**Background**

Orthotic and prosthetic workshops need foam moulds of torsos, legs and seats, carved from scan data. Hand carving is slow and cannot be repeated. A builder of special machines will sell these workshops a robot carving cell. It is a premium product. About 40 cells a year are planned.

**Goals**

- Carve upright blanks up to 500 mm across and 1,200 mm high on all sides, with three loaded at once.
- Carve seat blanks up to 800 x 900 x 350 mm in the same cell.
- Hold the carved surface within 0.5 mm of the data.
- Carry 9 kg at the tool mount, the cutting tool included, and take 20 N of side force at the cutter tip.
- Let the workshop fit other tools to an ISO 9409-1-50-4-M6 mount.

**Constraints**

- All standing equipment fits a floor area of 3.0 x 2.0 m inside a fenced room. Moving parts may reach beyond it. Control cabinets stand outside.
- The cell bolts to a concrete floor. No assembly brought in may exceed 150 kg, the limit of the fitters' hoist.
- Supplies are 380 V three-phase and 220 V single-phase, with an average draw of 4 kW in all.
- Fine foam dust is everywhere. Drives and electrical connections are to be IP65.
- No cable may be able to reach the cutter.
- The maker machines and welds in small batches and buys castings from a foundry. Tooling that only pays back over thousands of pieces is ruled out. Two fitters assemble each cell.

**Design reasoning**

## What the moulds ask of the machine

The cutter must reach all round a 1,200 mm blank and down to its foot, and also work over a wide, low seat. The worst loads are 9 kg held at full reach and 20 N at the tip of a long cutter. The tip lies 326 mm along the spindle and 155 mm across from the wrist centre, so its lever there is 361 mm.

## Arm, turntables and table

| Choice | Alternative at the brief's limits | Why it loses |
|---|---|---|
| Six-axis arm | Gantry | A ram that clears a 1,200 mm blank needs as much again above it: 2.4 m before any frame, and tilting axes besides |
| Turn the blank | Fixed blank, arm reaches behind it | At the far station the wrist would stand 1,065 + 250 + 326 = 1,641 mm out; it reaches 1,400 |
| Forearm on the shoulder's side of the upper arm, 50 mm beside axis 1 | Forearm on the outer side | Its plane would lie nearly 400 mm beside axis 1 and load the joints sideways |
| Separate pedestal | Arm and stand in one | 119 + 80 = 199 kg, over the hoist's 150 |

Upper arm and forearm are 650 mm each. Three 650 mm platters stand 689, 823 and 1,065 mm from axis 1. With the cutter level, 100 mm above the farthest platter, and its tip at the blank's middle, the wrist centre is 1,042 mm from axis 2, against 1,300 available. At the far corner of a seat blank the arm leans over backwards, which brings axis 2 100 mm nearer, and needs 1,168 mm at the blank's top with the cutter upright.

The 650 mm pedestal puts axis 2 at 1,015 mm, within the height of the seat work on its 700 mm table.

## What each axis must give

| Axis | Needed, N m | Rated, N m |
|---|---|---|
| 1 | 20 N x 1.76 m = 35, plus acceleration | 560 |
| 2 | 480 holding + 33 cutting = 513 | 560 |
| 3 | 172 holding + 20 cutting = 192 | 200 |
| 4 | 14 payload + 7 cutting + 1 wrist = 22 | 50 |
| 5 | the same, 22 | 28 |
| 6 | 20 N x 0.326 m = 6.5 | 11 |
| Turntable | 20 N x 0.25 m = 5 | 180 |

The holding figures for axes 2 and 3 are estimates still to be tested. Payload is taken 55 mm in front of the flange. On axis 6, 4.5 N m remain, so a 9 kg tool may hang 50 mm off centre.

A closed motor sustains about 16 kPa of shear at its air gap. For axis 2 that is 2π x 0.041² x 0.054 x 16,000 = 9.1 N m, or about 600 N m after 81:1 and losses. For axis 3 it is 2.7 N m. Through 81:1 that would be about 180 N m, 12 too few to hold 9 kg at full reach and cut there, so reducer 3 has a ratio of 100:1. The motor then sustains 180 x 100 / 81 = 222 N m, and the axis turns a fifth slower, at 332° a second. **The reducer itself is rated 200 N m, so axis 3 still has hardly any reserve under the full load.** With the 5 kg spindle and bracket it needs about 160 N m while cutting.

Each arm axis turns on a crossed roller bearing. Axis 1's bears a static moment of 2,900 N m, against some 600 from the outstretched arm at rest. Stiffness sets the structure, not strength: the 1,250 N m peak of axis 2's reducer puts about 3 MPa into the top of the column, 206 mm square with 10 mm walls.

## Hollow joints and a slim wrist

Axes 1 to 4 use frameless motors behind hollow cycloidal reducers, so the harness runs through the middle, and only the spindle's lead hangs outside the arm. Motors 5 and 6 lie across the forearm and drive by toothed belts to flat strain wave reducers. This keeps their bulk out of the 72 mm fork. Axis 6 is driven through axis 5's pivot by mitre gears, so the controller must correct one for the other.

## Pieces for forty cells a year

| Pieces | Material | Process | What it asks of the shape |
|---|---|---|---|
| Base, shoulder, upper arm, elbow, forearm | Aluminium A356 | Cored sand casting, milled | Draft, 2 or 3 mm stock, main walls 18 down to 9 mm |
| Covers, fork plug, harness guide | PA12 | Powder printing | Undercuts are free |
| Arm caps, motor housings, end shields, cable tubes | Aluminium 6061-T6 | Turning | Round, with drilled patterns |
| Tilting body, spindle bracket, platters, jaws | Aluminium 6061-T6 | Milling | Few set-ups |
| Rotor shafts, cross shaft | Steel C45 | Turning, grinding | Ground journals |
| Tool flange, trunnion, mandrels | Stainless steel 303 | Turning | No paint on fits |
| Slot nuts | Steel C45 | Sawing, tapping | Plain bar |
| Pedestal, turntable housings, table | Mild steel S235 | Laser, brake or saw, welding | Flat blanks, simple bends |
| Motor plates, clip carrier | Mild steel S235 | Laser, tapping, zinc | Flat |
| Connector, bottom and hatch plates | Aluminium 6061-T6 | Laser | Flat |
| Gaskets | Closed-cell foam | Laser | Squeezed from 1.2 to 0.8 mm |
| Interface board | FR4 | Etching, soldering | Flat |

A pattern pays at forty castings a year; a die would not. Reducers, motor kits, brakes, encoders, bearings, seals, belts, mitre gears, connectors, the spindle and the turntable actuators are bought.

## Seventeen lines through four joints

The harness is 21 mm across at the base and shrinks to 15 mm in the forearm as lines leave it. The liners it passes have 33, 33, 24 and 19 mm bores. A rubber-lined clip in each link fixes it. Free lengths of 0.47 to 0.90 m keep the twist below the cable's 360° a metre. At axis 3 a printed guide holds it to a 30 mm bend.

The spindle's outer lead is a wear part, plugged at both ends. Its free length is 0.45 m, and reaching the cutter would take about 0.49 m.

## Building and servicing it

1. Weld and coat pedestal, table and housings.
2. Build and test each motor as a closed unit.
3. Join base, drive 1 and shoulder, clip the harness into the base, bolt them to the pedestal, then add each drive and link from the open end of the link before, and thread the harness through.
4. Fit the wrist and its belts, and close the covers.
5. Fit flange, bracket and spindle.
6. Anchor the table, and each turntable housing before its gear goes in, while the floor is still clear.
7. Zero the axes with a pin gauge and carve a trial block.

Dowels for the wrist links and platters are pressed in on the bench, so no press force passes through the bearings of the small reducers or the turntable gears. A hatch under the forearm reaches the plugs and axis 4's screws.

## Check against the brief

- **Forty a year:** met in the choice of processes; no die is needed. Whether two fitters keep up is open until the hours of a first build are counted.
- **Three upright blanks, 500 x 1,200 mm:** met in reach, down to the foot. Held by itself, a blank would lose its lowest 50 mm to the jaws. Each is therefore glued on a 60 mm foam foot, which the jaws grip 10 mm below the cut. Under the slim leg moulds the foot measures 260 x 330 or 280 x 300 mm instead of 370 x 270. The farthest jaws then stand 165 or 150 mm from the middle instead of 185, which keeps them further out of the way of a low cutter. At the far station a level cutter just over that foot puts the wrist centre √(838² + 652²) = 1,062 mm from axis 2, and an upright one over the middle of the raised top √(1,009² + 711²) = 1,234 mm, both within the 1,300. At the nearest station a low, level cutter pointing straight away from axis 1 would put the wrist 689 - 250 - 326 = 113 mm from it, inside the pedestal. At the middle station the spindle's rear end, 98 mm behind the wrist centre, would still strike the pedestal, 823 - 250 - 326 - 98 = 149 mm from axis 1. Low cuts at both must come from the side; their paths are to be worked out, and clearance beside the pedestal is to be tested.
- **Seat blanks, 800 x 900 x 350 mm:** the 900 x 1,000 mm table holds them and the far corner is in reach; to be tested in a dry run. The cutter stands 164 mm out of its nut, so deeper steep faces need a tilted spindle, whose reach at that corner is still to be worked out.
- **Surface within 0.5 mm:** not shown, and to be tested. At full reach it is one arc minute at axis 2. The reducers' lost motion must be specified, and added to the bending of joints, links and cutter under 20 N.
- **9 kg and 20 N:** to be tested as a continuous load at full reach. There axis 3 needs 192 N m by estimate; its motor sustains 222 through the 100:1 reducer, but the reducer itself is rated 200. With only 8 N m to spare, and 47 on axis 2, both estimates must be confirmed by weighing the links; an axis that falls short needs a stronger reducer or lighter links. The 5 kg spindle stays well within it.
- **ISO 9409-1-50-4-M6:** met, with four M6 on a 50 mm circle, a 31.5 mm recess and a 6 mm dowel hole.
- **Floor area:** met, 2.71 x 1.79 m of the 3.0 x 2.0 m.
- **Bolted to the floor:** met; pedestal, turntables and table are anchored. On bare legs the table would only stand there by its weight, so each leg is welded on a foot plate of 120 x 120 x 10 mm with a hole for an M12 anchor, within the table's outline.
- **150 kg an assembly:** met if the arm travels apart from its pedestal; it is heaviest at 119 kg, then the table at 108. Its three foot screws can be reached by turning axis 1.
- **Supply, 4 kW average:** planned as 2 kW a feed, with the controller limiting the moves; to be tested.
- **IP65:** missed by the air-cooled spindle, which is IP54. One sealed to IP65 must replace it, without coolant hoses, for which the liners have no room; its cooling and weight have to be worked out within the 9 kg. Arm and turntable actuators are sealed for it and are to be tested. The turntable housings are only guards.
- **Cable clear of cutter:** by estimate the lead is 40 mm too short to reach it; to be tested over the wrist's full range. If it does touch, the lead must be shortened and its clips moved.
- **Cost:** not costed.

The model that follows still has the IP54 spindle, which holds up its release.

design.py (build123d, millimetres) builds the pieces and their assembly, and ends with product, the parts list, where each made piece names the folder of its shop programs. Its other words: bodies: what moves as one, the first standing still; joins: how the copies of a body hold; joints: a tree, each at 0 in the pose drawn; couples: gears, screws, belts and cables; cables: drawn only; order: each copy with the way it comes from, and how far; show: about six seconds of the product at work; stands: false if it is held, hung or bolted down; mounted: what a wall, door or bench holds; yearly: how many are made in a year; spec: the ratings, loads, sizes and flows of such a product; drives: what moves each axis; tools: tool points with their payload. Part 1 of 5:

FILE: design.py
"""Foam carving cell for orthotic moulds: a six-axis arm on a pedestal, a spindle, three turntables and a fixed table."""

import math
from bisect import bisect
from collections import defaultdict
from functools import cache
from itertools import accumulate
from typing import NamedTuple

from build123d import *


# ---------------------------------------------------------------- axes and pose
PEDESTAL_H = 650
AXIS2_UP, AXIS2_BACK = 365, 100  # from the arm's foot
ARM_SIDE = 50  # the forearm's plane lies beside axis 1
UPPER_ARM, FOREARM, FLANGE_OUT = 650, 650, 100
POSE = {2: 82, 3: 83, 5: 15, 6: 108}  # degrees from the upright, stretched arm
RANGE = {1: (-180, 180), 2: (-130, 147.5), 3: (-145, 145), 4: (-270, 270), 5: (-115, 140), 6: (-270, 270)}
SPEED = {1: 400, 2: 350, 3: 332, 4: 540, 5: 475, 6: 760}  # degrees a second

# ---------------------------------------------------------------- shop sizes
PITCH = {3: 0.5, 4: 0.7, 5: 0.8, 6: 1, 8: 1.25, 10: 1.5, 12: 1.75, 16: 2}
CLEAR = {3: 3.4, 4: 4.5, 5: 5.5, 6: 6.6, 8: 9, 10: 11, 12: 13.5, 16: 17.5}
HEAD = {3: 5.5, 4: 7, 5: 8.5, 6: 10, 8: 13, 10: 16, 12: 18, 16: 24}  # ISO 4762
HEX_KEY = {3: 2.5, 4: 3, 5: 4, 6: 5, 8: 6, 10: 8, 12: 10}
PILOT_PITCHES, DRILL_POINT, JIG_POINT = 2.5, 140, 118  # a blind tap hole runs on past its thread
LEAD_IN = 0.5
STOCK, DRAFT, CAST_FILLET = 3, 2, 3  # on cast faces that are machined; degrees; in corners
SEAT_STOCK = 2  # on the cored faces that are milled for the heads of the joints' screws
SEAM, GASKET_SHEET, GASKET = 2, 1.2, 0.8  # between two links; soft closed-cell foam, and the gap in which it is squeezed
ZERO_D, ZERO_DEEP, ZERO_OFF = 4, 4, 10  # a hole on each side of a joint's seam; a gauge with two pins enters both when the axis is at zero
LIMITER, LIMITER_PLAY = {3: 5.4, 4: 7.5, 5: 8.5}, 0.4  # bosses round the screws keep that gap under a cover
WASHER = (4.3, 9, GASKET)  # ISO 7089 M4 keeps it under a plate
GLUE, SLOT_PLAY = 0.05, 0.03  # play of a glued seat, and across a dowel's slot
DOWEL_SLIP = (0.02, 1)  # the dowel of a wrist link or a platter slides into its reducer's output: play, and room under its tip
BORED_UP_TO, PILOT_PLAY = 100, (0.06, 0.14)  # round a reducer's pilot: in a bored seat, in a larger, milled one
SMALL_BEARING, SEAT_GRIP, JOURNAL_GRIP = 25, (0.006, 0.02), (0.004, 0.01)  # small ball bearings K7 and k5, the others N7 and k5


class Reducer(NamedTuple):
    """A bought reducer with its crossed roller bearing and lip seals. Depths count back from the output face."""
    name: str
    ratio: int
    rated: float
    peak: float
    out_d: float
    seal_d: float
    ring_d: float  # outside of the bearing
    body_d: float
    flange_d: float
    nose: float  # the case's front
    seat: float  # the flange's back
    flange_t: float
    length: float
    seal_w: float
    ring_w: float
    case_screws: tuple  # size, length, count, circle
    out_screws: tuple
    dowel: float
    floor: float  # of the link that it carries
    grams: tuple  # case, output, input, each bearing ring
    both_ways: bool = False  # it has a second set of holes, for screws from behind


class Plug(NamedTuple):
    """A keyed, latched 600 V connector with two rows of four poles: three phases, earth, the brake's pair, the screen and a spare.
    The socket carries earth and screen on to the motor under its screw."""
    name: str
    pitch: float
    amps: int
    wide: float
    long: float
    high: float  # of the socket
    neck: float  # the winding's leads come in here
    neck_l: float

    foot = property(lambda p: (-1, p.long / 2 + 4))  # its screw, from the neck


class Motor(NamedTuple):
    """A frameless servo motor in a turned housing, with brake and encoder. Depths count back from the housing's front."""
    name: str
    torque: float
    housing_d: float
    stator_d: float
    stator_l: float
    rotor_d: float
    journal: float
    bearing: tuple  # name, outside, width
    bore: float  # of the shaft
    tube: tuple  # cable tube: outside, inside
    tie: tuple  # screws through shield and housing: size, length, circle
    brake: tuple  # outside, length, disc, screw size, screw length, circle
    spring: tuple  # wave spring: thickness, waves, squeeze, newtons
    plug: Plug
    socket_r: float  # its socket's neck, outside brake and encoder
    key: tuple  # DIN 6885-3, one in each shaft end: wide, high, long, and its depth in the shaft
    shaft_out: float
    grams: tuple  # stator, rotor, brake, its disc, encoder

    front_wall = property(lambda m: m.bearing[2] + BEARING_LIP)
    stator_at = property(lambda m: m.front_wall + WINDING_GAP)
    housing_l = property(lambda m: m.stator_at + m.stator_l + WINDING_GAP)
    rear_bearing_at = property(lambda m: m.housing_l - SHIELD_SPIGOT)
    brake_at = property(lambda m: m.rear_bearing_at + m.bearing[2] + SHIELD_LIP)
    encoder_at = property(lambda m: m.brake_at + m.brake[1])
    length = property(lambda m: m.encoder_at + ENCODER_L)
    bearing_seat = property(lambda m: seat_for(m.bearing[1]))
    journal_d = property(lambda m: journal_for(m.journal))
    seat_d = property(lambda m: m.journal + 3)  # under the rotor
    end_d = property(lambda m: m.journal - 2)  # both shaft ends
    hub_d = property(lambda m: m.end_d + 7)  # the hubs that are keyed on them
    pilot_d = property(lambda m: m.bearing[1] + 8)
    lead_r = property(lambda m: min(m.socket_r, (m.stator_d - m.plug.neck) / 2 - 1.5))  # where the winding's leads enter the shield
    way_d = property(lambda m: m.tube[0] + 10)  # through the link's floor, for the harness


# ---------------------------------------------------------------- drives
BEARING_LIP, SHIELD_LIP, SHIELD_SPIGOT, WINDING_GAP, MOTOR_PILOT = 2, 3, 2.5, 3, 2
ENCODER_L, SHAFT_FLAT, AIR_GAP, PLUG_L, SIGNAL_POST = 10, 1, 0.6, 14, 4
FLAT_PLAY, STACK_SPIGOT, ENCODER_STEP = 0.02, 1.2, 0.5  # in a D-shaped bore; brake into shield and encoder into brake; the shoulder for the encoder's ring
KEY_GRIP, KEY_PLAY, KEY_ROOF = 0.02, 0.01, 0.2  # a fitted key: tight in its shaft; beside it and over it in the hub
HUB_FLOAT = 0.1  # of the brake's hub between its shoulder and the encoder's ring
SHIELD_SCREW_L, SHIELD_CLIP_R = 16, 60  # two screws close each motor; the large shield has a thread for a clip of the harness, opposite its socket
EFFICIENCY = 0.82
OUT_PILOT, SKIRT_PLAY = 4, 3  # a link's recess for the output; room round the reducer's flange
REDUCER_BACK, OUTPUT_FRONT, INPUT_SEAL = 9, 18, (10, 4, 0.6)  # walls of case and output; each has a seal on the hollow input: larger than its bore, wide, its lip's press
INPUT_RIDGE = (2, 4)
GREASE_SINK, GREASE_KEY = (21, 3.5), (8, 4.5)  # the counterbore for the plug's head in each way to a through bolt, and the plug's hexagon socket: across, deep
TUBE_FLANGE, TUBE_OUT = (7, 3), 0.5  # the cable tube's flange: wide, thick; how far it stands out behind the encoder
LINER = 1  # the nylon wall inside that tube
WAVE_GAP, WAVE_W, REAR_SEAT_PLAY = 1.2, 1.8, 0.01  # behind the sliding rear bearing: gap; the spring's width
LARGE_PLUG, SMALL_PLUG, SLIM_PLUG = Plug("L", 5.7, 23, 15, 27, 15, 8, 4), Plug("S", 4.2, 9, 12, 20, 13, 6, 4), Plug("XS", 3, 5, 9, 15, 11, 5, 1.5)
SOCKET_OFF, SOCKET_FOOT, PLUG_NOSE, PLUG_OUT = 2.5, 3, 9, 10  # a motor's socket: middle from its neck, foot thick; its plug: inside and outside it
LEAD_NOTCH, LEAD_TURN = (7, 6), 30  # in a wrist motor's housing, for the winding's leads: wide, deep; how far they bend in it
PLUG_GRIP = 0.03  # how tight a motor's plug is in its socket
# The output bearings bear static moments of 2900, 1150, 900, 180 and 160 N m.
BIG = Reducer("hollow cycloidal reducer size 170", 81, 560, 1250, 120, 150, 150, 160, 190, 6, 28, 12, 62, 10, 16, (8, 30, 8, 175), (10, 30, 8, 96), 8, 14, (3450, 3100, 200, 390), True)
MID = Reducer("hollow cycloidal reducer size 110", 100, 200, 480, 70, 90, 100, 110, 136, 6, 24, 10, 48, 10, 13, (6, 25, 8, 123), (8, 25, 8, 56), 6, 12, (1560, 950, 110, 175))
SMALL = Reducer("hollow cycloidal reducer size 90", 59, 50, 110, 60, 80, 90, 94, 110, 6, 20, 8, 42, 8, 13, (4, 20, 12, 102), (6, 20, 8, 48), 4, 10, (900, 470, 85, 150))
TILT = Reducer("flat strain wave reducer size 20", 50, 28, 57, 45, 60, 61, 72, 88, 6, 31, 6, 33, 7, 8, (4, 16, 6, 80), (5, 16, 4, 32), 4, 7, (500, 280, 33, 40))
ROLL = Reducer("flat strain wave reducer size 17", 50, 11, 23, 34, 44, 51, 48, 62, 4, 27, 20, 32, 4, 8, (3, 30, 6, 56), (4, 12, 4, 22), 3, 6, (270, 110, 50, 30))
BIG_MOTOR = Motor("L", 8.5, 156, 133, 60, 82, 50, ("6810", 65, 7), 40, (38, 35), (5, 90, 145), (104, 22, 80, 4, 40, 92), (0.6, 7, 0.6, 200), LARGE_PLUG, 60.5, (6, 4, 18, 2.5), 24, (3820, 1320, 950, 195, 200))
MID_MOTOR = Motor("M", 3.0, 108, 90, 38, 58, 40, ("6808", 52, 7), 31, (29, 26), (4, 70, 99), (72, 18, 54, 3, 35, 64), (0.6, 6, 0.5, 180), SMALL_PLUG, 40.5, (5, 3, 14, 1.9), 20, (1060, 280, 340, 95, 100))
SMALL_MOTOR = Motor("S", 1.1, 92, 76, 30, 50, 35, ("6807", 47, 7), 26, (24, 21), (3, 60, 84), (60, 18, 44, 3, 35, 53), (0.6, 5, 0.6, 150), SLIM_PLUG, 34, (5, 3, 10, 1.9), 16, (540, 140, 205, 72, 65))
WRIST_MOTOR = Motor("W", 0.6, 60, 46, 38, 27, 12, ("6801", 21, 5), 0, None, (3, 60, 53), (40, 15, 24, 3, 30, 33), (0.4, 3, 0.4, 55), SLIM_PLUG, 23.5, None, 12, (280, 90, 120, 12, 40))

# ---------------------------------------------------------------- base
BASE_TOP, BASE_WALL, BASE_LEDGE = 204, 18, 22
BASE_R = (125.5, 120)  # at the foot, at the top
FOOT_NOSE, FOOT_NOSE_W, FOOT_WAIST, FOOT_H, FOOT_RISE = 160, 58, 136, 38, 92  # three-cornered foot
FOOT_SCREW, FOOT_SCREW_L, FOOT_CIRCLE, FOOT_SEAT, FOOT_SPOT = 12, 60, 280, 36, 24
FOOT_DOWEL, FOOT_DOWEL_SIDE, FOOT_SLOT = 8, 20, (1, 12)  # one dowel enters a reamed hole, the other a slot that points at it: play each way, depth
BASE_MOUTH_R, BASE_RIM = 95, 14
BOTTOM_PLATE = (222, 3, 206, 8)  # diameter, thickness, screw circle, screws
LEDGE_SEAT = 191  # milled under the ledge for the heads of the screws
PORT_X, PORT_Y, PORT_W, PORT_Z, PORT_WALL = -114, 20, 142, (14, 178), 14  # the flat for the connector plate
PORT_WINDOW, PORT_PLATE = (110, 134, 8), (138, 160, 6)  # wide, high, corner
PLATE_T = 4  # connector plate and hatch
PORT_SCREWS = [(u, v) for u in (-62, 0, 62) for v in (-73.5, 0, 73.5) if u or v]
SOCKET_UP, SOCKET_CUT, SOCKET_FLANGE = -46, (82, 35), (113, 43, 4)  # heavy-duty connector size 16 B, on the connector plate
SOCKET_SCREWS = [(u, v) for u in (-51.5, 51.5) for v in (-16, 16)]
HOOD, SOCKET_DEEP, SOCKET_OUT = (94, 43, 72, 32, 56), 14, 20  # wide, high, deep, cable entry across and long
SOCKET_SEAL, HOOD_SEAL = 1, (3, 2.4)  # rubber under the socket's flange; under the hood's rim, free and squeezed
PANEL_ROW, PANEL = -2, {"Air port": -39, "Spindle socket": -17, "Encoder socket": 12, "User socket": 40}  # above the hood
BOARD, BOARD_UP, BOARD_SPACER = (90, 44, 1.6), 43, 8
BOARD_SCREWS = [(u, v) for u in (-40.5, 40.5) for v in (-17.5, 17.5)]
ENCODER_SOCKETS, FEED_SOCKET, SOCKET_H = [(13.5 * (k - 2.5), 9) for k in range(6)], (0, -4), 6  # on the board, for axes 1 to 6
EARTH_LUG, EARTH_SCREW_L, EARTH_CIRCLE = (4, 8, 1, 14), 10, 172  # screw, ring, thickness, its upright barrel's height; beside reducers 1 and 2
LABEL_HOLES = (-86, -58), 70  # two M6 for a cable bracket: directions, height

# ---------------------------------------------------------------- shoulder
SHOULDER_FACE, SHOULDER_WALL, SHOULDER_FRONT = -138, 16, 22
BACK_TILT = -10  # the barrel grows toward axis 1 in this direction
BARREL = [(SHOULDER_FACE - STOCK, 110, 105, 5), (-94, 112, 95, 36), (-47, 114, 90, 74), (0, 117, 92, 90)]  # y, radius, the back's radius and distance
RIM_Y, RIM_UP, RIM_LEAN, RIM = 82, 3, 14, (114, 86, 82)  # the cover's seat, and its outline
RIM_W, RIM_T, SHOULDER_COVER_H, SHOULDER_BLEND = 21, 18, 28, 10
NECK = [(BASE_TOP + SEAM - STOCK, -120, 120, -120, 120, 2, 0), (232, -120, 120, -120, 120, 2, 0), (265, -130, 117, -116, 108, 2.1, 0), (305, -146, 109, -104, 88, 2.3, 0),
        (350, -150, 92, -78, 66, 2.4, 0), (392, -136, 52, -46, 40, 2.4, 0)]  # z, x from and to, y from and to, fullness, parting

# ---------------------------------------------------------------- upper arm: z toward its outer face, from the forearm's plane
ARM_PARTING, ARM_FACE, ARM_WALL, ARM_LEDGE, HUB_WALL = 170, 228, 13, 13, (14, 10)
HUB_R, HUB_EDGE, HUB_BLEND = (113, 81), (9, 9), 8  # at the shoulder, at the elbow
ELBOW_FACE, ELBOW_SINK, ELBOW_SEAT_T = 96, 14, 24  # reducer 3 sits on a spigot that reaches into the elbow
BEAM = [(0, -111, 111, 112, 225, 5.5, ARM_PARTING), (UPPER_ARM / 2, -95, 95, 112, 225.5, 5.5, ARM_PARTING), (UPPER_ARM, -79, 79, 112, 224, 5.5, ARM_PARTING)]
BEAM_ROOM = (58, 622)
ARM_SEAT, ARM_EARTH_AT, ARM_POSTS = 146, (40, -52), [(62, -18), (62, 18)]  # the milled floor for the heads of the screws, and three threads in it
ARM_CLIP_X, CARRIER_T, CARRIER_RIM = 180, 4, 8  # a carrier on two posts holds the harness's clip this far into the beam
ARM_CHANNEL = (32, (612, 207), (550, 188))  # cored under the small cap's seat, for the harness's arch: across, and x, z of its ends
ARCH_AT, ARCH_SLOPE = (622.5, 182), 18  # that arch: x, z of its centre; how steeply the harness rises to it
GUIDE_BORE, GUIDE_WALL, GUIDE_MOUTH, GUIDE_EDGE = 20, 1.5, (25, 2), 0.6  # the tube that guides it; its mouth: across, radius inside; its other edges' radius
GUIDE_STRAIGHT, GUIDE_TURN = 44, (33, 72)  # that tube's straight; how far it bends as a whole, and as a roof alone
GUIDE_POST_AT, GUIDE_POST_L, GUIDE_LUG = (41.5, 25), 45, (9, 3)  # it stands on two posts on motor 3: radius, degrees to each side; its lugs: wide, thick
CAP_R, CAP_SCREW_R, CAP_TURN = (100, 70), (87, 57), (60, 0)
CAP_RIM, CAP_CROWN, CAP_WALL, CAP_SPIGOT, CAP_SEAT = 9, 14, 3, 6, 5  # heights, and the screws' seat
CAP_INNER_EDGE = 2.5  # the small cap's spigot is rounded inside, over the harness
CAP_PLUG, CAP_PLUG_SINK, CAP_PLUG_FLOOR = (56, 35), 4, 0  # the small cap's breather: radius, direction
O_RING_BORES, O_RING, O_RING_SQUEEZE, O_RING_GROOVE = (145, 90), 2, 0.4, 2.8
HUB_MOUTH = [bore / 2 + O_RING - O_RING_SQUEEZE for bore in O_RING_BORES]
VENT_D, VENT_RING, VENT_SINK = 4, (9, 1.5), 1.2  # from the breather into the arm, sealed by an O-ring
EYE_Z, EYE_SCREW, EYE_SINK = 190, 16, (22, 2)  # the lifting thread in the arm's end
EYE_SEAT, EYE_BOSS = (38, 4), 29  # a spot face for the 35 mm collar of an eye bolt DIN 580 M16: across, deep; the wall there

# ---------------------------------------------------------------- elbow: x along the forearm
DRUM = [(0, 86, 90, 52), (-23, 84, 84, 50), (-46, 79, 72, 46), (-69, 70, 52, 40)]  # z, radius at axis 3, radius behind, their distance
DRUM_Z, DRUM_EDGE, DRUM_WALL = (-66, 82), 7, 12
ELBOW_RIM_SIZE, DRUM_RIM, ELBOW_COVER_H, ELBOW_HUB_R = (70, 53, 41), 16, 15, 78
ELBOW_FLOOR, ELBOW_EARTH_AT, ELBOW_CLIP_AT = 100, (-42, 0), (-39, -22)  # the milled floor for the heads of the screws, and two threads in it
WRIST_FACE, NECK_SEAT_T, ELBOW_BLEND = 152, 18, 10
ELBOW_NECK = [(20, -76, 76, -55, 60, 2.3, 0), (70, -73, 73, -62, 62, 2.1, 0), (115, -66.5, 66.5, -63.5, 63.5, 2, 0), (WRIST_FACE + 2 * STOCK, -63.5, 63.5, -63.5, 63.5, 2, 0)]

# ---------------------------------------------------------------- forearm: x from axis 3, y toward its flat top
FOREARM_WALL, FOREARM_SIDE, FORK_GAP, CHEEK_R = 9, 63, 72, 53
FOREARM_ROWS = [(WRIST_FACE + SEAM - 2 * STOCK, -63.5, 63.5, -63.5, 63.5, 2, 0), (195, -63.5, 63.5, -63.5, 63.5, 2, 0), (300, -62.5, 62.5, -62, 64.5, (2.6, 2.7), 0),
                (420, -62, 62, -60, 65, (4.4, 4.5), 0), (530, -61.5, 61.5, -57, 64, (6, 6.5), 0), (FOREARM + 60, -61.5, 61.5, -55, 62, 8, 0)]
FOREARM_FLAT = (FOREARM, 55.5, 1.1)  # the flat top: x, y there, and its slope in degrees
SLOT = [(62, 578), (0, 584), (-14, 576), (-66, 512)]  # y, where the fork's slot ends; it is deeper underneath for 140 degrees
SLOT_CORNER, SLOT_WALL, SLOT_BEVEL = 20, 6, 10  # the slot's mouth is bevelled from this far under its top
FORK_RING = (92, 1.5)  # a round face is milled inside each cheek: across, deep
FORK_WINDOW, FORK_PLUG = (56, 14), (3, 2, 4)  # for the screws of axis 4: side, corner; its plug: lip wide and thick, depth
FOREARM_SEAT = 59  # milled behind the root's floor for the heads of those screws
HATCH_AT, HATCH_WINDOW, HATCH_PLATE, HATCH_RIM = (315, -50), (140, 48, 10), (164, 76, 6), 12  # under the forearm: x, y; long, wide, corner
HATCH_SCREWS = [(u, v) for u in (-75, -25, 25, 75) for v in (-31, 31)]
FOREARM_PAD, FOREARM_CLIP_AT, FOREARM_EARTH_AT = (325, 382, 46, 20), (356, 12), (372, -12)  # over the hatch: from x, to x, y, half width; x and z of its threads
SIDE_COVER = (412, 576, 41, 48, 22)  # from x, to x, half widths there, corner
SIDE_COVER_H, CHEEK_CAP_H, COVER_WALL = 15, 17, 2.5
COVER_SEAM = (565, 1.2, 0.6)  # across each wrist cover, before its round cap: x, wide, deep
COVER_SEAT, WRIST_COVER_SEAT = 5, 10  # under the screws' heads
SIDE_SCREWS = [(417, 0), (499, -40), (499, 40), (590, -47), (590, 47), (FOREARM + 43, -24), (FOREARM + 43, 24)]
OUTLET_AT, OUTLET_BOSS, OUTLET_WAY, OUTLET_NUT = (530, 28), 26, 18, (22, 3)  # the spindle's outlet on the far cover; the hole under it; its lock nut
LEAD_POST, LEAD_INSERT = (24, 14, 10), (6, 8)  # on that cap, for the lead's clip: across at foot and top, high; its M5 insert: across, long
USER_SOCKET, USER_SPOT, USER_CAP, USER_CAP_GRIP = (422, 0), 30, 26, 0.5  # x, z; its round seat; its dust cap, and how tight that is
AIR_PORTS = [(456, 0), (472, -15), (472, 15), (494, -10), (494, 10)]
TOP_TAPS = [(x, z) for x in (430, 512) for z in (-52, 52)]  # four M4 for the user's brackets

# ---------------------------------------------------------------- wrist
BODY_W, BODY_R, BODY_NOSE, BODY_SQUARE = 68, 40, 66, 40  # tilting body: width, hub, nose, where the nose begins
BODY_SEAT, BODY_BORE = 30, 44  # reducer and trunnion bear at this z
GREASE_SCREW, GREASE_HOLES = (6, 8), (-10, (120, 145))  # two set screws in the hub's rim shut the mitre gears' grease in: size, length; z, directions
TRUNNION_D, TRUNNION_END, TRUNNION_SCREWS = 60, 61, (3, 40, 4, 52)
FORK_BEARING, FORK_SEAL = ("6812", 60, 78, 10), (60, 75, 8)
FORK_FLOAT = 0.3  # under that bearing, so that the trunnion's screws don't draw the cheeks together
CROSS_SHAFT_D, CROSS_BEARING = 8, ("698", 8, 19, 6)
MITRE, MITRE_GRIP = (1.5, 16, 5, 18, 24), 14  # module, teeth, face, hub, mounting distance
BELT_PITCH, BELT_W, BELT_T, BELT_Z = 3, 6, 1.5, 68.5
PULLEY_Z = BELT_Z - 1
PULLEY_TEETH = {"motor": 24, 5: 30, 6: 24}
BELT_TEETH = {5: 104, 6: 148}
MOTOR_PLATE, PLATE_SCREW_AT, MOTOR_WINDOW, MOTOR_SLIDE = (69, 4, 6), 28.5, 68, 2  # side, thickness, corner; the motor slides both ways
FLANGE_D, FLANGE_T, FLANGE_CIRCLE, FLANGE_RECESS, FLANGE_DOWEL = 63, 14, 50, 31.5, 6  # ISO 9409-1-50-4-M6
BEARINGS = {**{m.bearing[0]: (m.journal, *m.bearing[1:]) for m in (BIG_MOTOR, MID_MOTOR, SMALL_MOTOR, WRIST_MOTOR)}, **{b[0]: b[1:] for b in (FORK_BEARING, CROSS_BEARING)}}
FITTINGS = {"User socket": (16, 1.5, 8, 22, 12), "Encoder socket": (20, 1.5, 8, 26, 14), "Spindle socket": (16, 1.5, 8, 22, 3), "Spindle outlet": (16, 1.5, 8, 22, 3), "Air port": (8, 1, 8, 11, 5),
            "Blanking plug": (8, 1, 8, 11, 5), "Breather": (8, 1, 5, 10, 2), "Grease plug": (18, 1.5, 5, 20, 2.5)}  # thread, its pitch and length, head, height

# ---------------------------------------------------------------- cables
# Inside the arm each line is robot cable for 360 degrees of twist a metre: fine-stranded cores, a spiral screen and a thin, slippery PUR jacket.
CORE_D = {0.14: 0.95, 0.25: 1.15, 0.34: 1.3, 0.75: 1.7, 1: 1.85, 1.5: 2.2}  # mm2: across its 600 V ETFE insulation
MOTOR_CORE = {1: 1.5, 2: 1.5, 3: 0.75, 4: 0.34, 5: 0.34, 6: 0.34}


def sleeved(cores):
    """The diameter of a line: its cores laid up, with screen and jacket, to the next half millimetre."""
    return math.ceil(2 * (1.2 * math.hypot(*(CORE_D[core] for core in cores)) + 1)) / 2


POWER_D = {axis: sleeved([core] * 4 + [0.25] * 2) for axis, core in MOTOR_CORE.items()}
ENCODER_D, USER_D, FEED_D, SPINDLE_LINE_D = sleeved([0.14] * 4), sleeved([0.14] * 12), sleeved([0.14] * 14), sleeved([1] * 4 + [0.25] * 2)
AIR_D, EARTH_D, SHORT_LEAD_D, SPINDLE_LEAD_D = 4, 3, 1.2, 8  # hose; 2.5 mm2; to brake and sensor; the spindle's lead outside
CABLE_BEND, HARNESS_BEND = 3.2, 30  # diameters; the whole harness's least radius
HARNESS_D = (20, 18, 16, 14)  # the clips for its four stretches of 17, 14, 11 and 8 lines, which lie 21, 19, 17 and 15 across: each lining is squeezed
LANES = {  # each line's place in the stretches that it runs through: how far from the middle, which way
    "power 2": [(7, 42)], "encoder 2": [(8.7, 105)], "earth shoulder": [(9, 344)],
    "power 3": [(7.5, 314), (6.5, 321)], "encoder 3": [(8.2, 131), (7.7, 130)], "earth upper arm": [(8, 193), (8, 193)],
    "power 4": [(8, 228), (7, 223), (5.9, 210)], "encoder 4": [(8.7, 281), (7.7, 283), (6.7, 279)], "earth elbow": [(9, 8), (8, 27), (6.9, 3)],
    "power 5": [(7.2, 162), (7, 163), (5.9, 160), (4.9, 179)], "encoder 5": [(8.7, 257), (7.7, 257), (6.7, 249), (5.6, 225)],
    "power 6": [(1.9, 331), (3.1, 19), (4, 32), (4.9, 16)], "encoder 6": [(5.9, 353), (7.7, 359), (6.7, 335), (5.7, 329)],
    "earth forearm": [(9, 76), (8, 59), (6.9, 62), (5.9, 58)], "Air port": [(4.9, 265), (3.8, 270), (3.9, 307), (5.4, 289)],
    "User socket": [(3.6, 202), (2, 174), (1.1, 189), (1.1, 266)], "Spindle socket": [(4, 109), (5.5, 92), (5.4, 102), (4.4, 107)],
}
BASE_LOOP, BASE_LOOP_Z = 70, 20  # the harness lies in a loop under motor 1: to each side, and over the foot
HARNESS_START, HARNESS_LEAD_OUT, HARNESS_ROLL = (45, 47), 6, 20  # at the base's socket: y, z; how far it runs level before it dips; how its lanes are turned
ELBOW_LOOP, ELBOW_CLIP_TURN = (60, 124), 31  # and in another behind motor 4: to each side, and back; its clip points at that motor's tube
COIL_AT, COIL_R, COIL_PITCH, COIL_TURNS = (250, 6), 34, 18, 2.5  # and in a loose coil in the forearm
OUTLET_LOOP = [(420, 15, -4), (420, -24, 8), (332, -20, 23), (332, -25, -23), (380, -27, -15)]  # corners of the spindle line's service loop in the forearm
CLIP_W, CLIP_FOOT, CLIP_BAND, CLIP_OFF = 12, 2, 1.5, 9  # rubber-lined P-clips, DIN 3016; the screw stands this far from the cable
SPACER_HEX, SPACER_STUD = 8, 8

# ---------------------------------------------------------------- spindle: z from the flange outward, x toward the cutter
BRACKET, BRACKET_SCREWS, BRACKET_DOWELS = (104, 70, 14), [(u, v) for u in (-43, 43) for v in (-26, 26)], [(-43, 0), (43, 0)]
SPINDLE_SQ, SPINDLE_X, SPINDLE_NOSE, COLLET_NUT = 82, (-98, 82), (64, 130), (35, 162)  # nose and nut: across, to x
BRACKET_SLOT = (1, 7)  # for the flange's dowel and the spindle's second one: play each way, depth
SPINDLE_TURN = 90  # from the flange's dowel: with axis 6 at zero, the spindle's rear is on the side of its outlet
SPINDLE_SEAMS = (-74, 70)  # where its end shields meet its body
SPINDLE_POST_X, SPINDLE_CLIP_X = -63, -92
POST, ANGLED_PLUG = (17, 12), (21, 26, 17.5, 14, 21)  # M17 power connector: across, long; its plug: across, long, and its outlet's height, width and length
PIN_PLUG_HEAD = 17  # of the plug with pins, over the outlet's sleeve
COLLET, NUT_THREAD, NUT_L = (25, 34, 8), (30, 1), 20  # DIN 6499 ER25: gauge, length, half angle
CUTTER_D, CUTTER_TIP, CUTTER_GRIP, CUTTER_TEETH = 16, 326, 50, 6
CUTTER_RPM = 12000  # the inverter's limit with this long cutter, which whirls at 19000

# ---------------------------------------------------------------- pedestal
PEDESTAL_X = 18  # its middle lies ahead of axis 1
COLUMN, COLUMN_T, COLUMN_BEND = (332, 206), 10, 15  # across at the foot and at the top; wall; inner radius
FOOT_PLATE, ANCHOR_AT, FOOT_PLATE_HOLE = (404, 20, 36), 175, 220  # side, thickness, corner
TOP_PLATE_T, TOP_PLATE_BACK, TOP_PLATE_SIDE, TOP_PLATE_FRONT, TOP_PLATE_NOSE = 15, -128, 146, 114, 174
PAD = (36, 64, 10)  # under each corner of the arm's foot

# ---------------------------------------------------------------- turntables
STATIONS = [(476, -498, 0), (1063, 64, 90), (520, 638, 180)]  # x, y, and how the housing is turned
STATION_TURN = 10
PLATTER_D, PLATTER_T, PLATTER_TOP, PLATTER_BORE = 650, 25, 140, 20
T_SLOT = (22, 7, 34, 10)  # mouth wide and deep, foot wide and high
PLATTER_SCREWS, PLATTER_EYES = (10, 30, 4, 104), (12, 500)  # four threads for clamps: size, circle
PLATTER_DOWEL, PLATTER_DOWEL_R = 6, 32  # with the mandrel it puts the platter back in the same place
LABYRINTH, LABYRINTH_GROOVE = (146, 4, 4), 8  # mean diameter, rim's thickness, depth of its groove; the groove's width
JAW, JAW_FOOT, JAW_BACK, JAW_HOLES = (94, 56, 50), 18, 15, (9, 28, 34)  # wide, long, high; holes: across, aside, up
JAW_SCREW_AT, JAW_SEAT, SLOT_NUT_L = 36, 9, 40
JAWS_AT = [(185, 135), (130, 165), (140, 150)]  # the jaws' faces from the middle, along and across: they grip the blank's foot
BOX = (-125, 100, 258, -135, 0, 140)  # the housing's L: three x, three y
BOX_WALL, BOX_BEND, BOX_FLOOR, BOX_TOP, BOX_LIP = 3, 4, 10, 106, 4
TABLE_GEAR, TABLE_GEAR_FOOT = (186, 130), 11  # case and output across
TABLE_GEAR_SCREWS, LID_SCREWS = (8, 20, 4, 218), (4, 10, 4, 170)
EARTH_SPRING = (8, 30, 0.3, 0.3)  # from the lid to the platter: wide, long, thick, how far it is bent back
TABLE_MOTOR, TABLE_MOTOR_SCREW_AT = (165, 58, 96, 128), 39  # x, z, across, long
TERMINAL_BOX = (44, 72)  # along the motor
BOX_SOCKET_X, BOX_SOCKET_D, GROMMET = 226, 20, (10, 14, 18, 1.5)  # the motor's cable runs in here
TABLE_SOCKET, TABLE_SOCKET_SCREWS = (30, 3, 23, 22, 12), 22  # M23 flange socket: side, thick, barrel across, long, and behind; the square of its four M3
BOX_ANCHORS, BOX_EARTH = [(-100, -110), (-100, 115), (160, 120)], (200, 112)  # the housing is anchored before its gear goes in
MANDREL_TOP, MANDREL_PILOT, MANDREL_FLATS = 380, 6, 13  # its flats turn the blank

# ---------------------------------------------------------------- fixed table
TABLE, TABLE_T, TABLE_AT = (900, 1000, 700), 10, (-874, -45)
LEG, LEG_T = 100, 8
TABLE_FOOT = (120, 10, 70)  # under each leg: side, thickness, and the anchor's hole from both outer edges

# ---------------------------------------------------------------- workpieces: height, middle x and y, half axes
BLANK_FOOT_H = 60  # of foam, glued under each upright blank; it fills the room between the jaws and is taller than they are
TORSO_BLOCK = (370, 270, 82)
TORSO = [(80, 0, 0, 178, 128), (135, 0, 0, 170, 122), (195, -1, 0, 150, 108), (255, -4, -2, 127, 92), (315, -6, -3, 121, 88), (375, -4, 0, 132, 100), (435, -3, 6, 143, 118),
         (495, -6, 0, 134, 100), (545, -9, -4, 127, 76), (575, -9, -4, 126, 68)]
LONG_LEG = [(0, 0, 0, 84, 76), (105, 3, 0, 68, 62), (200, 9, 0, 61, 56), (290, 10, 0, 50, 48), (375, 9, 0, 52, 48), (470, 10, 0, 44, 40), (560, 10, 0, 33, 30), (620, 9, 0, 34, 30), (670, 12, 0, 34, 28), (692, 16, 0, 22, 20)]
LONG_FOOT = [(-12, 0, 660, 22, 26), (30, 0, 656, 31, 38), (75, 0, 670, 36, 24), (130, 0, 676, 42, 17), (168, 0, 678, 34, 12), (180, 0, 679, 18, 7)]
SHORT_LEG = [(0, 0, 0, 45, 43), (65, -6, 0, 49, 45), (140, -3, 0, 40, 37), (215, 0, 0, 33, 30), (262, 2, 0, 39, 31), (300, -6, 0, 32, 28), (316, -10, 0, 20, 18)]
SHORT_FOOT = [(-14, 0, 286, 22, 24), (35, 0, 280, 30, 36), (85, 0, 292, 33, 24), (140, 0, 299, 37, 17), (178, 0, 301, 30, 12), (190, 0, 302, 16, 7)]
SEAT = (392, 390, [(0, 0), (8, 82), (70, 112), (112, 140), (128, 208), (292, 214), (352, 96), (390, 0)])  # wide, long, side view
CUSHION = (400, 400, [(0, 0), (0, 22), (160, 156), (200, 144), (400, 132), (400, 0)])
SEAT_HOLLOW, CUSHION_HOLLOW, POMMEL = (250, 26, 460, 34, 118, 60), (322, 34, 520, 18, 140, 30), (50, 205, 340, 118)  # wide, from y, to y, floor, corners; half width, tip, side, high
SIDE_BAR = [(95, 50, -38, 12, 12), (200, 50, -30, 12, 12), (300, 44, -24, 11, 11), (400, 43, -25, 11, 11), (490, 30, -16, 9, 9)]
LONG_TOES, LONG_SHIFT, SHORT_TOES = 250, (-36, 13), 45  # the way the feet point; where the long leg stands
SEATS_AT = [(-751, -496, 4), (-784, -4, 0)]


# ================================================================ shapes that many pieces use
class Holes(NamedTuple):
    """Equal holes into the face `on`. kind: through, blind, tap, tap through, ream, blind ream or ream through. sink: a counterbore's diameter and depth."""
    on: Plane
    at: list
    d: float
    depth: float
    kind: str = "through"
    sink: tuple = None
    fine: float = None  # a fine thread's pitch

    pitch = property(lambda h: h.fine or PITCH[h.d])


class Bore(NamedTuple):
    """A stepped bore into the face `on`: each step's diameter and depth, with a lead-in at its mouth."""
    on: Plane
    steps: list


class Slot(NamedTuple):
    """A milled slot with round ends into the face `on`, between the centres a and b."""
    on: Plane
    a: tuple
    b: tuple
    wide: float
    depth: float


def polar(r, degrees):
    return r * math.cos(math.radians(degrees)), r * math.sin(math.radians(degrees))


def circle_of(count, d, first=None):
    return [polar(d / 2, (180 / count if first is None else first) + 360 * k / count) for k in range(count)]


def lean(height, degrees=DRAFT):
    return abs(height) * math.tan(math.radians(degrees))


def level(z, up=1):
    return Plane((0, 0, z), x_dir=(1, 0, 0), z_dir=(0, 0, up))


def facing_back(plane, by=0):
    """The plane `by` further along its normal, turned over about its x."""
    return Plane(plane.origin + plane.z_dir * by, x_dir=plane.x_dir, z_dir=-plane.z_dir)


def turned(corners, on=Plane.XY):
    """The solid of revolution of (r, z) corners about the normal of `on`."""
    with BuildPart() as part:
        with BuildSketch(Plane.XZ):
            Polygon(*corners, align=None)
        revolve(axis=Axis.Z)
    return on.location * part.solid()


def ring(bore, d, z0, z1, on=Plane.XY):
    return turned([(bore / 2, z0), (d / 2, z0), (d / 2, z1), (bore / 2, z1)], on)


def block(x0, x1, y0, y1, z0, z1):
    return Solid.make_box(x1 - x0, y1 - y0, z1 - z0, Plane((x0, y0, z0)))


def past(plane, size=2000):
    """All that lies on the side to which the plane's normal points."""
    return plane.location * block(-size / 2, size / 2, -size / 2, size / 2, 0, size / 2)


def past_drafted(face, pull):
    """All beyond the stock of a cast face that stands along the pull; the stock is thickest at the parting, which runs through the face's origin."""
    reach = 300
    ridge = STOCK + lean(60, 1.5)
    with BuildPart() as wedge:
        with BuildSketch(Plane(face.origin, x_dir=face.z_dir, z_dir=face.z_dir.cross(Vector(pull)))):
            Polygon((ridge, 0), (ridge - lean(reach, 1.5), -reach), (reach, -reach), (reach, reach), (ridge - lean(reach, 1.5), reach), align=None)
        extrude(amount=3 * reach, both=True)
    return wedge.solid()


def hole_shape(holes):
    r, depth = holes.d / 2, holes.depth
    side = [(holes.sink[0] / 2, 0), (holes.sink[0] / 2, -holes.sink[1]), (r, -holes.sink[1])] if holes.sink else [(r, 0)]
    side.append((r, -depth))
    if holes.kind == "tap":
        r, pilot = (holes.d - holes.pitch) / 2, depth + PILOT_PITCHES * holes.pitch
        side += [(r, -depth), (r, -pilot)]
        depth = pilot
    point = 0 if "through" in holes.kind else r / lean(1, (JIG_POINT if "blind" in holes.kind else DRILL_POINT) / 2)
    return turned([(0, 0), *side, (0, -depth - point)])


def bore_shape(bore):
    side, top = [], 0
    for d, depth in bore.steps:
        side += [(d / 2 + LEAD_IN, -top), (d / 2, -top - LEAD_IN), (d / 2, -depth)]
        top = depth
    return turned([(0, 0), *side, (0, -top)], bore.on)


def slot_outline(slot):
    middle = (Vector(slot.a) + Vector(slot.b)) / 2
    with BuildSketch(slot.on) as outline:
        SlotCenterPoint(middle, slot.b, slot.wide)
    return outline.sketch.face()


def slot_shape(slot):
    return Solid.extrude(slot_outline(slot), slot.on.z_dir * -slot.depth)


def machine(*features):
    """Cuts bores, slots and holes from the part that is being built."""
    for feature in features:
        if isinstance(feature, Bore):
            add(bore_shape(feature), mode=Mode.SUBTRACT)
        elif isinstance(feature, Slot):
            add(slot_shape(feature), mode=Mode.SUBTRACT)
        else:
            shape = hole_shape(feature)
            add([feature.on.location * Pos(*spot) * shape for spot in feature.at], mode=Mode.SUBTRACT)


def threads(*groups):
    """The tapped holes of a bought piece, as product lists them."""
    return [{"male": False, "d": h.d, "pitch": h.pitch, "from": list(h.on.from_local_coords((*spot, -h.sink[1] if h.sink else 0))), "to": list(h.on.from_local_coords((*spot, -h.depth)))} for h in groups for spot in h.at]


def egg(r, r_end, reach, inset=0, turn=0):
    """Two circles, `reach` apart along x, and their tangents."""
    r, r_end = r - inset, r_end - inset
    touch = math.degrees(math.acos((r - r_end) / reach))
    (x0, y0), (x1, y1) = polar(r, touch), polar(r_end, touch)
    with BuildSketch() as outline:
        with BuildLine():
            ThreePointArc((x0, y0), (-r, 0), (x0, -y0))
            Line((x0, -y0), (reach + x1, -y1))
            ThreePointArc((reach + x1, -y1), (reach + r_end, 0), (reach + x1, y1))
            Line((reach + x1, y1), (x0, y0))
        make_face()
    return outline.face().rotate(Axis.Z, turn)


def smooth_egg(r, r_end, reach, inset=0, turn=0):
    """The same outline as two smooth halves, for a loft."""
    r, r_end = r - inset, r_end - inset
    sides = [(math.radians(a), max(r, reach * math.cos(math.radians(a)) + r_end)) for a in range(360)]
    halves = []
    for side in (1, -1):
        rays = [side * 12 * k for k in range(16)]
        spots = [Vector(*polar(min(far / c for a, far in sides if (c := math.cos(a - math.radians(ray))) > 0.1), ray + turn)) for ray in rays]
        ways = [Vector(*polar(spots[k].length * math.radians(12), rays[k] + turn + side * 90)) for k in (0, -1)]
        halves.append(Edge.make_spline(spots, ways, parameters=list(range(len(spots))), scale=False))
    return Wire(halves)


def round_egg(size, inset, turn, spots):
    """Points on an egg's outline; each of `spots` is the circle (0 or 1) and a direction."""
    r, r_end, reach = size
    return [tuple((Vector(reach * end, 0) + Vector(*polar((r_end if end else r) - inset, way))).rotate(Axis.Z, turn))[:2] for end, way in spots]


def section(x, y0, y1, z0, z1, n, mid, slope):
    """A link's outline across X: y0 to y1 wide at height mid, z0 to z1 high. n: 2 an ellipse, 6 nearly square, above and below. Both halves lean in by the draft."""
    y, half, edges = (y0 + y1) / 2, (y1 - y0) / 2, []
    for high, power in zip((z1 - mid, z0 - mid), n):
        drawn_in = min(slope * abs(high), 0.6 * half)
        turns = [k * math.pi / 400 for k in range(401)]
        rise = [abs(math.sin(t)) ** (2 / power) if 0 < k < 400 else 0 for k, t in enumerate(turns)]
        fine = [Vector(x, y + (half - drawn_in * r) * math.copysign(abs(math.cos(t)) ** (2 / power), math.cos(t)), mid + high * r) for t, r in zip(turns, rise)]
        run = [0, *accumulate((b - a).length for a, b in zip(fine, fine[1:]))]
        spots = [(bisect(run, s := run[-1] * k / 12) - 1, s) for k in range(1, 12)]
        points = [fine[0], *(fine[i] + (fine[i + 1] - fine[i]) * ((s - run[i]) / (run[i + 1] - run[i])) for i, s in spots), fine[-1]]
        ways = [Vector(0, -drawn_in, way * high).normalized() * (run[-1] / 12) for way in (1, -1)]
        edges.append(Edge.make_spline(points, ways, parameters=list(range(13)), scale=False))
    return Wire(edges)


def even(rows, count):
    """Rows at even steps, on curves that pass through the given ones and never overshoot them."""
    steps = [b[0] - a[0] for a, b in zip(rows, rows[1:])]
    rates = [[(v - u) / h for u, v in zip(a, b)] for a, b, h in zip(rows, rows[1:], steps)]
    slopes = [rates[0], *([2 * p * q / (p + q) if p * q > 0 else 0 for p, q in zip(a, b)] for a, b in zip(rates, rates[1:])), rates[-1]]
    out = []
    for i in range(count):
        s, k = i * sum(steps) / (count - 1), 0
        while k < len(steps) - 1 and s > steps[k]:
            s, k = s - steps[k], k + 1
        t, h = s / steps[k], steps[k]
        out.append([(1 + 2 * t) * (1 - t) ** 2 * a + t * (1 - t) ** 2 * h * p + t * t * (3 - 2 * t) * b + t * t * (t - 1) * h * q for a, b, p, q in zip(rows[k], rows[k + 1], slopes[k], slopes[k + 1])])
    return out


def body(rows, wall=0.0, draft=1.5, at=Plane.XY, count=9):
    """A smooth solid along X through rows (x, y0, y1, z0, z1, n, mid); with a wall, the room inside it."""
    rows = even([(*r[:5], *(r[5] if isinstance(r[5], tuple) else (r[5], r[5])), r[6]) for r in rows], count)
    return Solid.make_loft([at * section(x, y0 + wall, y1 - wall, z0 + wall, z1 - wall, n, mid, lean(1, draft)) for x, y0, y1, z0, z1, *n, mid in rows])


def drum(r, z0, parting, z1, on=Plane.XY, edge=0):
    """A round body that is widest at the parting; `edge` breaks its corners."""
    r0, r1 = r - lean(parting - z0), r - lean(z1 - parting)
    side = [(r0 - edge, z0), (r0, z0 + edge), (r, parting), (r1, z1 - edge), (r1 - edge, z1)] if edge else [(r0, z0), (r, parting), (r1, z1)]
    return turned([(0, z0), *dict.fromkeys(side), (0, z1)], on)


# ================================================================ joints 1 to 4: a host carries the reducer's case, a link its output
def case_holes(reducer, behind=False):
    return circle_of(*reducer.case_screws[2:], 0 if behind else None)


def out_holes(reducer, behind=False):
    return circle_of(*reducer.out_screws[2:], 0 if behind else None)

def dowel_hole(reducer):
    return [(reducer.out_screws[3] / 2 - 2 * reducer.dowel * reducer.both_ways, 0)]


def case_dowel(reducer):
    count, circle = reducer.case_screws[2:]
    return [polar(circle / 2, 90 / count * reducer.both_ways)]


def pilot_bore(d):
    return d + PILOT_PLAY[d > BORED_UP_TO]


def seat_for(d):
    return d - SEAT_GRIP[d > SMALL_BEARING]


def journal_for(d):
    return d + JOURNAL_GRIP[d > SMALL_BEARING]


def screw_holes(face, spots, size, depth, tapped):
    return Holes(face, spots, size, depth, "tap through") if tapped else Holes(face, spots, CLEAR[size], depth)


def case_dowel_hole(reducer, face):
    return Holes(face, case_dowel(reducer), reducer.dowel, reducer.dowel + 2, "ream")


def host_features(reducer, joint, wall, behind=False, blind=False):
    """The bore, the screw holes and the dowel's hole for a reducer whose output face lies at `joint`."""
    face, (size, length) = joint.offset(-reducer.seat), reducer.case_screws[:2]
    holes = screw_holes(face, case_holes(reducer, behind), size, wall + 1 + SEAT_STOCK * behind, not behind)
    return [Bore(face, [(pilot_bore(reducer.body_d), wall + STOCK)]), holes._replace(depth=length - reducer.flange_t + 1.5, kind="tap") if blind else holes, case_dowel_hole(reducer, face)]


def link_features(reducer, motor, joint, sink=0, behind=False):
    """The skirt over the reducer's flange, the pilot, the cable way, and holes for screws and dowel."""
    deep, through = reducer.seat - SEAM + sink, reducer.floor + 1 + SEAT_STOCK * (not behind)
    floor = facing_back(joint)
    return [Bore(facing_back(joint, -deep), [(reducer.flange_d + 2 * SKIRT_PLAY, deep - OUT_PILOT), (pilot_bore(reducer.out_d), deep), (motor.way_d, deep + through)]),
            screw_holes(floor, out_holes(reducer, behind), reducer.out_screws[0], through, behind), Holes(floor, dowel_hole(reducer), reducer.dowel, through, "ream through")]


def zero_hole(axis, z, r, direction):
    """One of a joint's two gauge holes: toward the normal of `axis`, from radius r at height z."""
    out = axis.from_local_coords((*polar(1, direction), 0)) - axis.origin
    return Holes(Plane(axis.from_local_coords((*polar(r, direction), z)), z_dir=out), [(0, 0)], ZERO_D, ZERO_DEEP, "blind ream")


def earth_tap(face, spot):
    """The thread of a casting's own earth screw; the paint leaves its seat bare."""
    return Holes(face, [spot], EARTH_LUG[0], EARTH_SCREW_L, "tap")


def clip_tap(face, spot):
    return Holes(face, [spot], 5, SPACER_STUD + 1.5, "tap")


def fitting_tap(piece, face, spots, depth, sink=None):
    size, pitch = FITTINGS[piece][:2]
    return Holes(face, spots, size, depth, "tap through", sink, pitch)


def plate_outline(size, spots, hole, window=None):
    """A rounded plate, or with a window its gasket."""
    with BuildSketch() as outline:
        RectangleRounded(*size)
        with Locations(*spots):
            Circle(hole / 2, mode=Mode.SUBTRACT)
        if window:
            RectangleRounded(*window, mode=Mode.SUBTRACT)
    return outline.sketch


def plate_gasket(size, spots, window):
    with BuildPart() as gasket:
        extrude(plate_outline(size, spots, WASHER[1] + LIMITER_PLAY, window), GASKET_SHEET)
    return gasket.part


JOINT1 = level(BASE_TOP + BIG.seat)
JOINT2_HOST = Plane((-AXIS2_BACK, SHOULDER_FACE - BIG.seat, AXIS2_UP), x_dir=(1, 0, 0), z_dir=(0, -1, 0))
JOINT2_LINK = level(-SHOULDER_FACE - ARM_SIDE + BIG.seat)
JOINT3_LINK = level(ELBOW_FACE - ELBOW_SINK - MID.seat, -1)
JOINT3_HOST = Pos(UPPER_ARM, 0, 0) * JOINT3_LINK
JOINT4 = Plane((WRIST_FACE + SMALL.seat, 0, 0), x_dir=(0, 1, 0), z_dir=(1, 0, 0))


# ================================================================ base
PORT = Plane((PORT_X, PORT_Y, sum(PORT_Z) / 2), x_dir=(0, -1, 0), z_dir=(-1, 0, 0))
PORT_END = PORT_Z[1] + 8  # where the milled flat ends
FOOT_HOLES = circle_of(3, FOOT_CIRCLE, 0)
FOOT_DOWELS = [(x + u, y + v) for (x, y), (u, v) in zip(FOOT_HOLES[1:], (polar(FOOT_DOWEL_SIDE, 210), polar(FOOT_DOWEL_SIDE, 150)))]
BASE_UNDER = [Holes(level(0, -1), circle_of(BOTTOM_PLATE[3], BOTTOM_PLATE[2]), 4, 8, "tap"), Holes(level(0, -1), FOOT_DOWELS[:1], FOOT_DOWEL, 14, "ream"), Holes(level(0, -1), FOOT_HOLES, CLEAR[FOOT_SCREW], FOOT_SEAT + 1)]
BASE_SLOT = Slot(level(0, -1), *((FOOT_DOWELS[1][0], FOOT_DOWELS[1][1] + end * FOOT_SLOT[0]) for end in (-1, 1)), FOOT_DOWEL + SLOT_PLAY, FOOT_SLOT[1])
BASE_ABOVE = host_features(BIG, JOINT1, BASE_LEDGE, behind=True)
BASE_EARTH = Holes(level(BASE_TOP), [polar(EARTH_CIRCLE / 2, 200)], EARTH_LUG[0], BASE_LEDGE + SEAT_STOCK, "tap through")  # the screw goes in from below
BASE_ZERO = zero_hole(Plane.XY, BASE_TOP - ZERO_OFF, BASE_R[1] + 0.5, 90)
BASE_SPOTS = Holes(level(BASE_TOP), FOOT_HOLES, FOOT_SPOT, BASE_TOP - FOOT_SEAT, "spot through")
BASE_PORT = Holes(PORT, PORT_SCREWS, 4, 9, "tap")
BASE_LABEL = [Holes(Plane((*polar(FOOT_WAIST, way), LABEL_HOLES[1]), z_dir=(*polar(1, way), 0)), [(0, 0)], 6, 22, "tap") for way in LABEL_HOLES[0]]


def base_radius(z):
    return BASE_R[0] + (BASE_R[1] - BASE_R[0]) * z / BASE_TOP


@cache
def base_skin():
    top = BASE_TOP + STOCK
    noses = [[(FOOT_NOSE * math.cos(a) - side * math.sin(a), FOOT_NOSE * math.sin(a) + side * math.cos(a)) for side in (-FOOT_NOSE_W / 2, FOOT_NOSE_W / 2)] for a in map(math.radians, (0, 120, 240))]
    with BuildPart() as foot:
        with BuildSketch(level(-STOCK)):
            with BuildLine():
                for k, (a, b) in enumerate(noses):
                    Line(a, b)
                    ThreePointArc(b, polar(FOOT_WAIST, 60 + 120 * k), noses[(k + 1) % 3][0])
            make_face()
        extrude(amount=FOOT_RISE + STOCK, taper=5)
        with BuildSketch(Plane.XZ):  # a cove runs from the corners up into the wall
            with BuildLine():
                Polyline((base_radius(FOOT_RISE) - 1, FOOT_RISE), (0, FOOT_RISE), (0, -STOCK), (2 * FOOT_NOSE, -STOCK), (2 * FOOT_NOSE, FOOT_H), (FOOT_NOSE - 8, FOOT_H))
                RadiusArc((FOOT_NOSE - 8, FOOT_H), (base_radius(FOOT_RISE) - 1, FOOT_RISE), FOOT_RISE - FOOT_H + 6)
            make_face()
        revolve(axis=Axis.Z, mode=Mode.INTERSECT)
        add(past(Plane((PORT_X - 8, 0, 0), z_dir=(-1, 0, lean(1, 4)))), mode=Mode.SUBTRACT)
    with BuildPart() as skin:
        add(turned([(0, -STOCK), (base_radius(-STOCK), -STOCK), (base_radius(top), top), (0, top)]))
        add(foot.part)
        with BuildSketch(level(-STOCK)):  # the pad for the connector plate
            with Locations((PORT_X - STOCK - lean(PORT_Z[1] + 8, 1.2), PORT_Y)):
                Rectangle(60, PORT_W + 6, align=(Align.MIN, Align.CENTER))
        extrude(amount=PORT_Z[1] + 2 * STOCK, taper=1.2)
    return skin.solid()


@cache
def base_room():
    ledge, throat, top = BASE_TOP - BASE_LEDGE - SEAT_STOCK, BIG.body_d / 2 - STOCK, BASE_TOP + STOCK
    wall = lambda z: base_radius(z) - BASE_WALL
    with BuildPart() as room:
        add(turned([(0, -STOCK), (BASE_MOUTH_R, -STOCK), (BASE_MOUTH_R, BASE_RIM), (wall(BASE_RIM) - 5, BASE_RIM + 2), (wall(BASE_RIM), BASE_RIM + 8), (wall(ledge), ledge - 6),
                    (wall(ledge) - 6, ledge), (throat, ledge), (throat, top), (0, top)]))
        add(past(PORT.offset(-PORT_WALL)), mode=Mode.SUBTRACT)
        with BuildSketch(PORT.offset(-55)):
            RectangleRounded(*PORT_WINDOW)
        extrude(amount=55 + 4 * STOCK)
    return room.solid()


def make_base():
    with BuildPart() as base:
        add(base_skin())
        add(base_room(), mode=Mode.SUBTRACT)
        add([past(level(0, -1)), past(level(BASE_TOP)), ring(0, LEDGE_SEAT, -STOCK, 0, level(BASE_TOP - BASE_LEDGE))], mode=Mode.SUBTRACT)
        add(block(PORT_X - 20, PORT_X, -FOOT_WAIST, FOOT_WAIST, -STOCK, PORT_END), mode=Mode.SUBTRACT)
        machine(*BASE_ABOVE, *BASE_UNDER, BASE_SLOT, BASE_SPOTS, BASE_PORT, *BASE_LABEL, BASE_EARTH, BASE_ZERO)
    return base.part


def make_bottom_plate():
    with BuildPart() as plate:
        with BuildSketch():
            Circle(BOTTOM_PLATE[0] / 2)
            with Locations(*BASE_UNDER[0].at):
                Circle(CLEAR[4] / 2, mode=Mode.SUBTRACT)
        extrude(amount=BOTTOM_PLATE[1])
    return plate.part


def make_bottom_gasket():
    with BuildPart() as gasket:
        with BuildSketch():
            Circle(BOTTOM_PLATE[0] / 2)
            Circle(BASE_MOUTH_R, mode=Mode.SUBTRACT)
            with Locations(*BASE_UNDER[0].at):
                Circle((WASHER[1] + LIMITER_PLAY) / 2, mode=Mode.SUBTRACT)
        extrude(amount=GASKET_SHEET)
    return gasket.part


STANDOFF_D = 4.2
PORT_PLATE_TAPS = [Holes(level(PLATE_T), [(u, v + SOCKET_UP) for u, v in SOCKET_SCREWS], 4, PLATE_T, "tap through"),
                   *(fitting_tap(piece, level(PLATE_T), [(u, PANEL_ROW)], PLATE_T) for piece, u in PANEL.items())]
PORT_PLATE_STUDS = Holes(level(PLATE_T), [(u, v + BOARD_UP) for u, v in BOARD_SCREWS], STANDOFF_D, PLATE_T, "ream through")


def connector_plate_outline():
    with BuildSketch() as outline:
        add(plate_outline(PORT_PLATE, PORT_SCREWS, CLEAR[4]))
        with Locations((0, SOCKET_UP)):
            RectangleRounded(*SOCKET_CUT, 2, mode=Mode.SUBTRACT)
    return outline.sketch


def make_connector_plate():
    with BuildPart() as plate:
        extrude(connector_plate_outline(), PLATE_T)
        machine(*PORT_PLATE_TAPS, PORT_PLATE_STUDS)
    return plate.part


def make_connector_gasket():
    return plate_gasket(PORT_PLATE, PORT_SCREWS, PORT_WINDOW)


def make_interface_board():
    with BuildPart() as board:
        with BuildSketch():
            Rectangle(*BOARD[:2])
            with Locations(*BOARD_SCREWS):
                Circle(1.6, mode=Mode.SUBTRACT)
        extrude(amount=BOARD[2])
    return board.part


# ================================================================ shoulder: in the base's frame
SHOULDER_RIM = Plane((-AXIS2_BACK, RIM_Y, AXIS2_UP + RIM_UP), x_dir=(1, 0, 0), z_dir=(0, math.cos(math.radians(RIM_LEAN)), math.sin(math.radians(RIM_LEAN))))
NECK_PLANE = Plane((0, 0, 0), x_dir=(0, 0, 1), z_dir=(0, 1, 0))
SHOULDER_COVER_HOLES = round_egg(RIM, RIM_W / 2, -BACK_TILT, [(0, 80), (0, 147), (0, 213), (0, 280), (1, 48), (1, -48)])
SHOULDER_UNDER = link_features(BIG, BIG_MOTOR, JOINT1, behind=True)
SHOULDER_SIDE = host_features(BIG, JOINT2_HOST, SHOULDER_FRONT)
SHOULDER_TAPS = Holes(SHOULDER_RIM, SHOULDER_COVER_HOLES, 5, 12, "tap")
SHOULDER_EARTH = Holes(SHOULDER_SIDE[0].on, [polar(EARTH_CIRCLE / 2, 169)], EARTH_LUG[0], SHOULDER_FRONT + 1, "tap through")  # the screw goes in from inside
SHOULDER_ZEROS = [zero_hole(Plane.XY, BASE_TOP + SEAM + ZERO_OFF, BASE_R[1] + 0.5, 90), zero_hole(SHOULDER_SIDE[0].on, -ZERO_OFF, BARREL[0][1] + 1, 180)]


def barrel(wall, front, back):
    """The barrel round axis 2, from y = front to `back` beyond the cover's seat, less a wall."""
    across = lambda y: Plane((-AXIS2_BACK, y, AXIS2_UP), x_dir=(1, 0, 0), z_dir=(0, 1, 0))
    near = [across(max(y, front)) * smooth_egg(*size, wall, -BACK_TILT) for y, *size in BARREL]
    beyond = max(back, 0) / RIM_Y
    sizes = [size + (size - before) * beyond for size, before in zip(RIM, BARREL[-1][1:])]
    far = Pos(0, back, RIM_UP * beyond) * (SHOULDER_RIM * smooth_egg(*sizes, wall, -BACK_TILT))
    with BuildPart() as part:
        add([Solid.make_loft(near), Solid.make_loft([near[-1], far], ruled=True)])
    return part.solid()


@cache
def shoulder_skin():
    with BuildPart() as skin:
        add(barrel(0, BARREL[0][0], 3 * SHOULDER_BLEND))
        add(body([(NECK[0][0] - 2 * STOCK, *NECK[0][1:]), *NECK[1:]], draft=0, at=NECK_PLANE))
        fillet(skin.edges(Select.NEW), SHOULDER_BLEND)
        add([past(SHOULDER_RIM.offset(STOCK)), past_drafted(level(BASE_TOP + SEAM, -1), (0, 1, 0))], mode=Mode.SUBTRACT)
    return skin.solid()
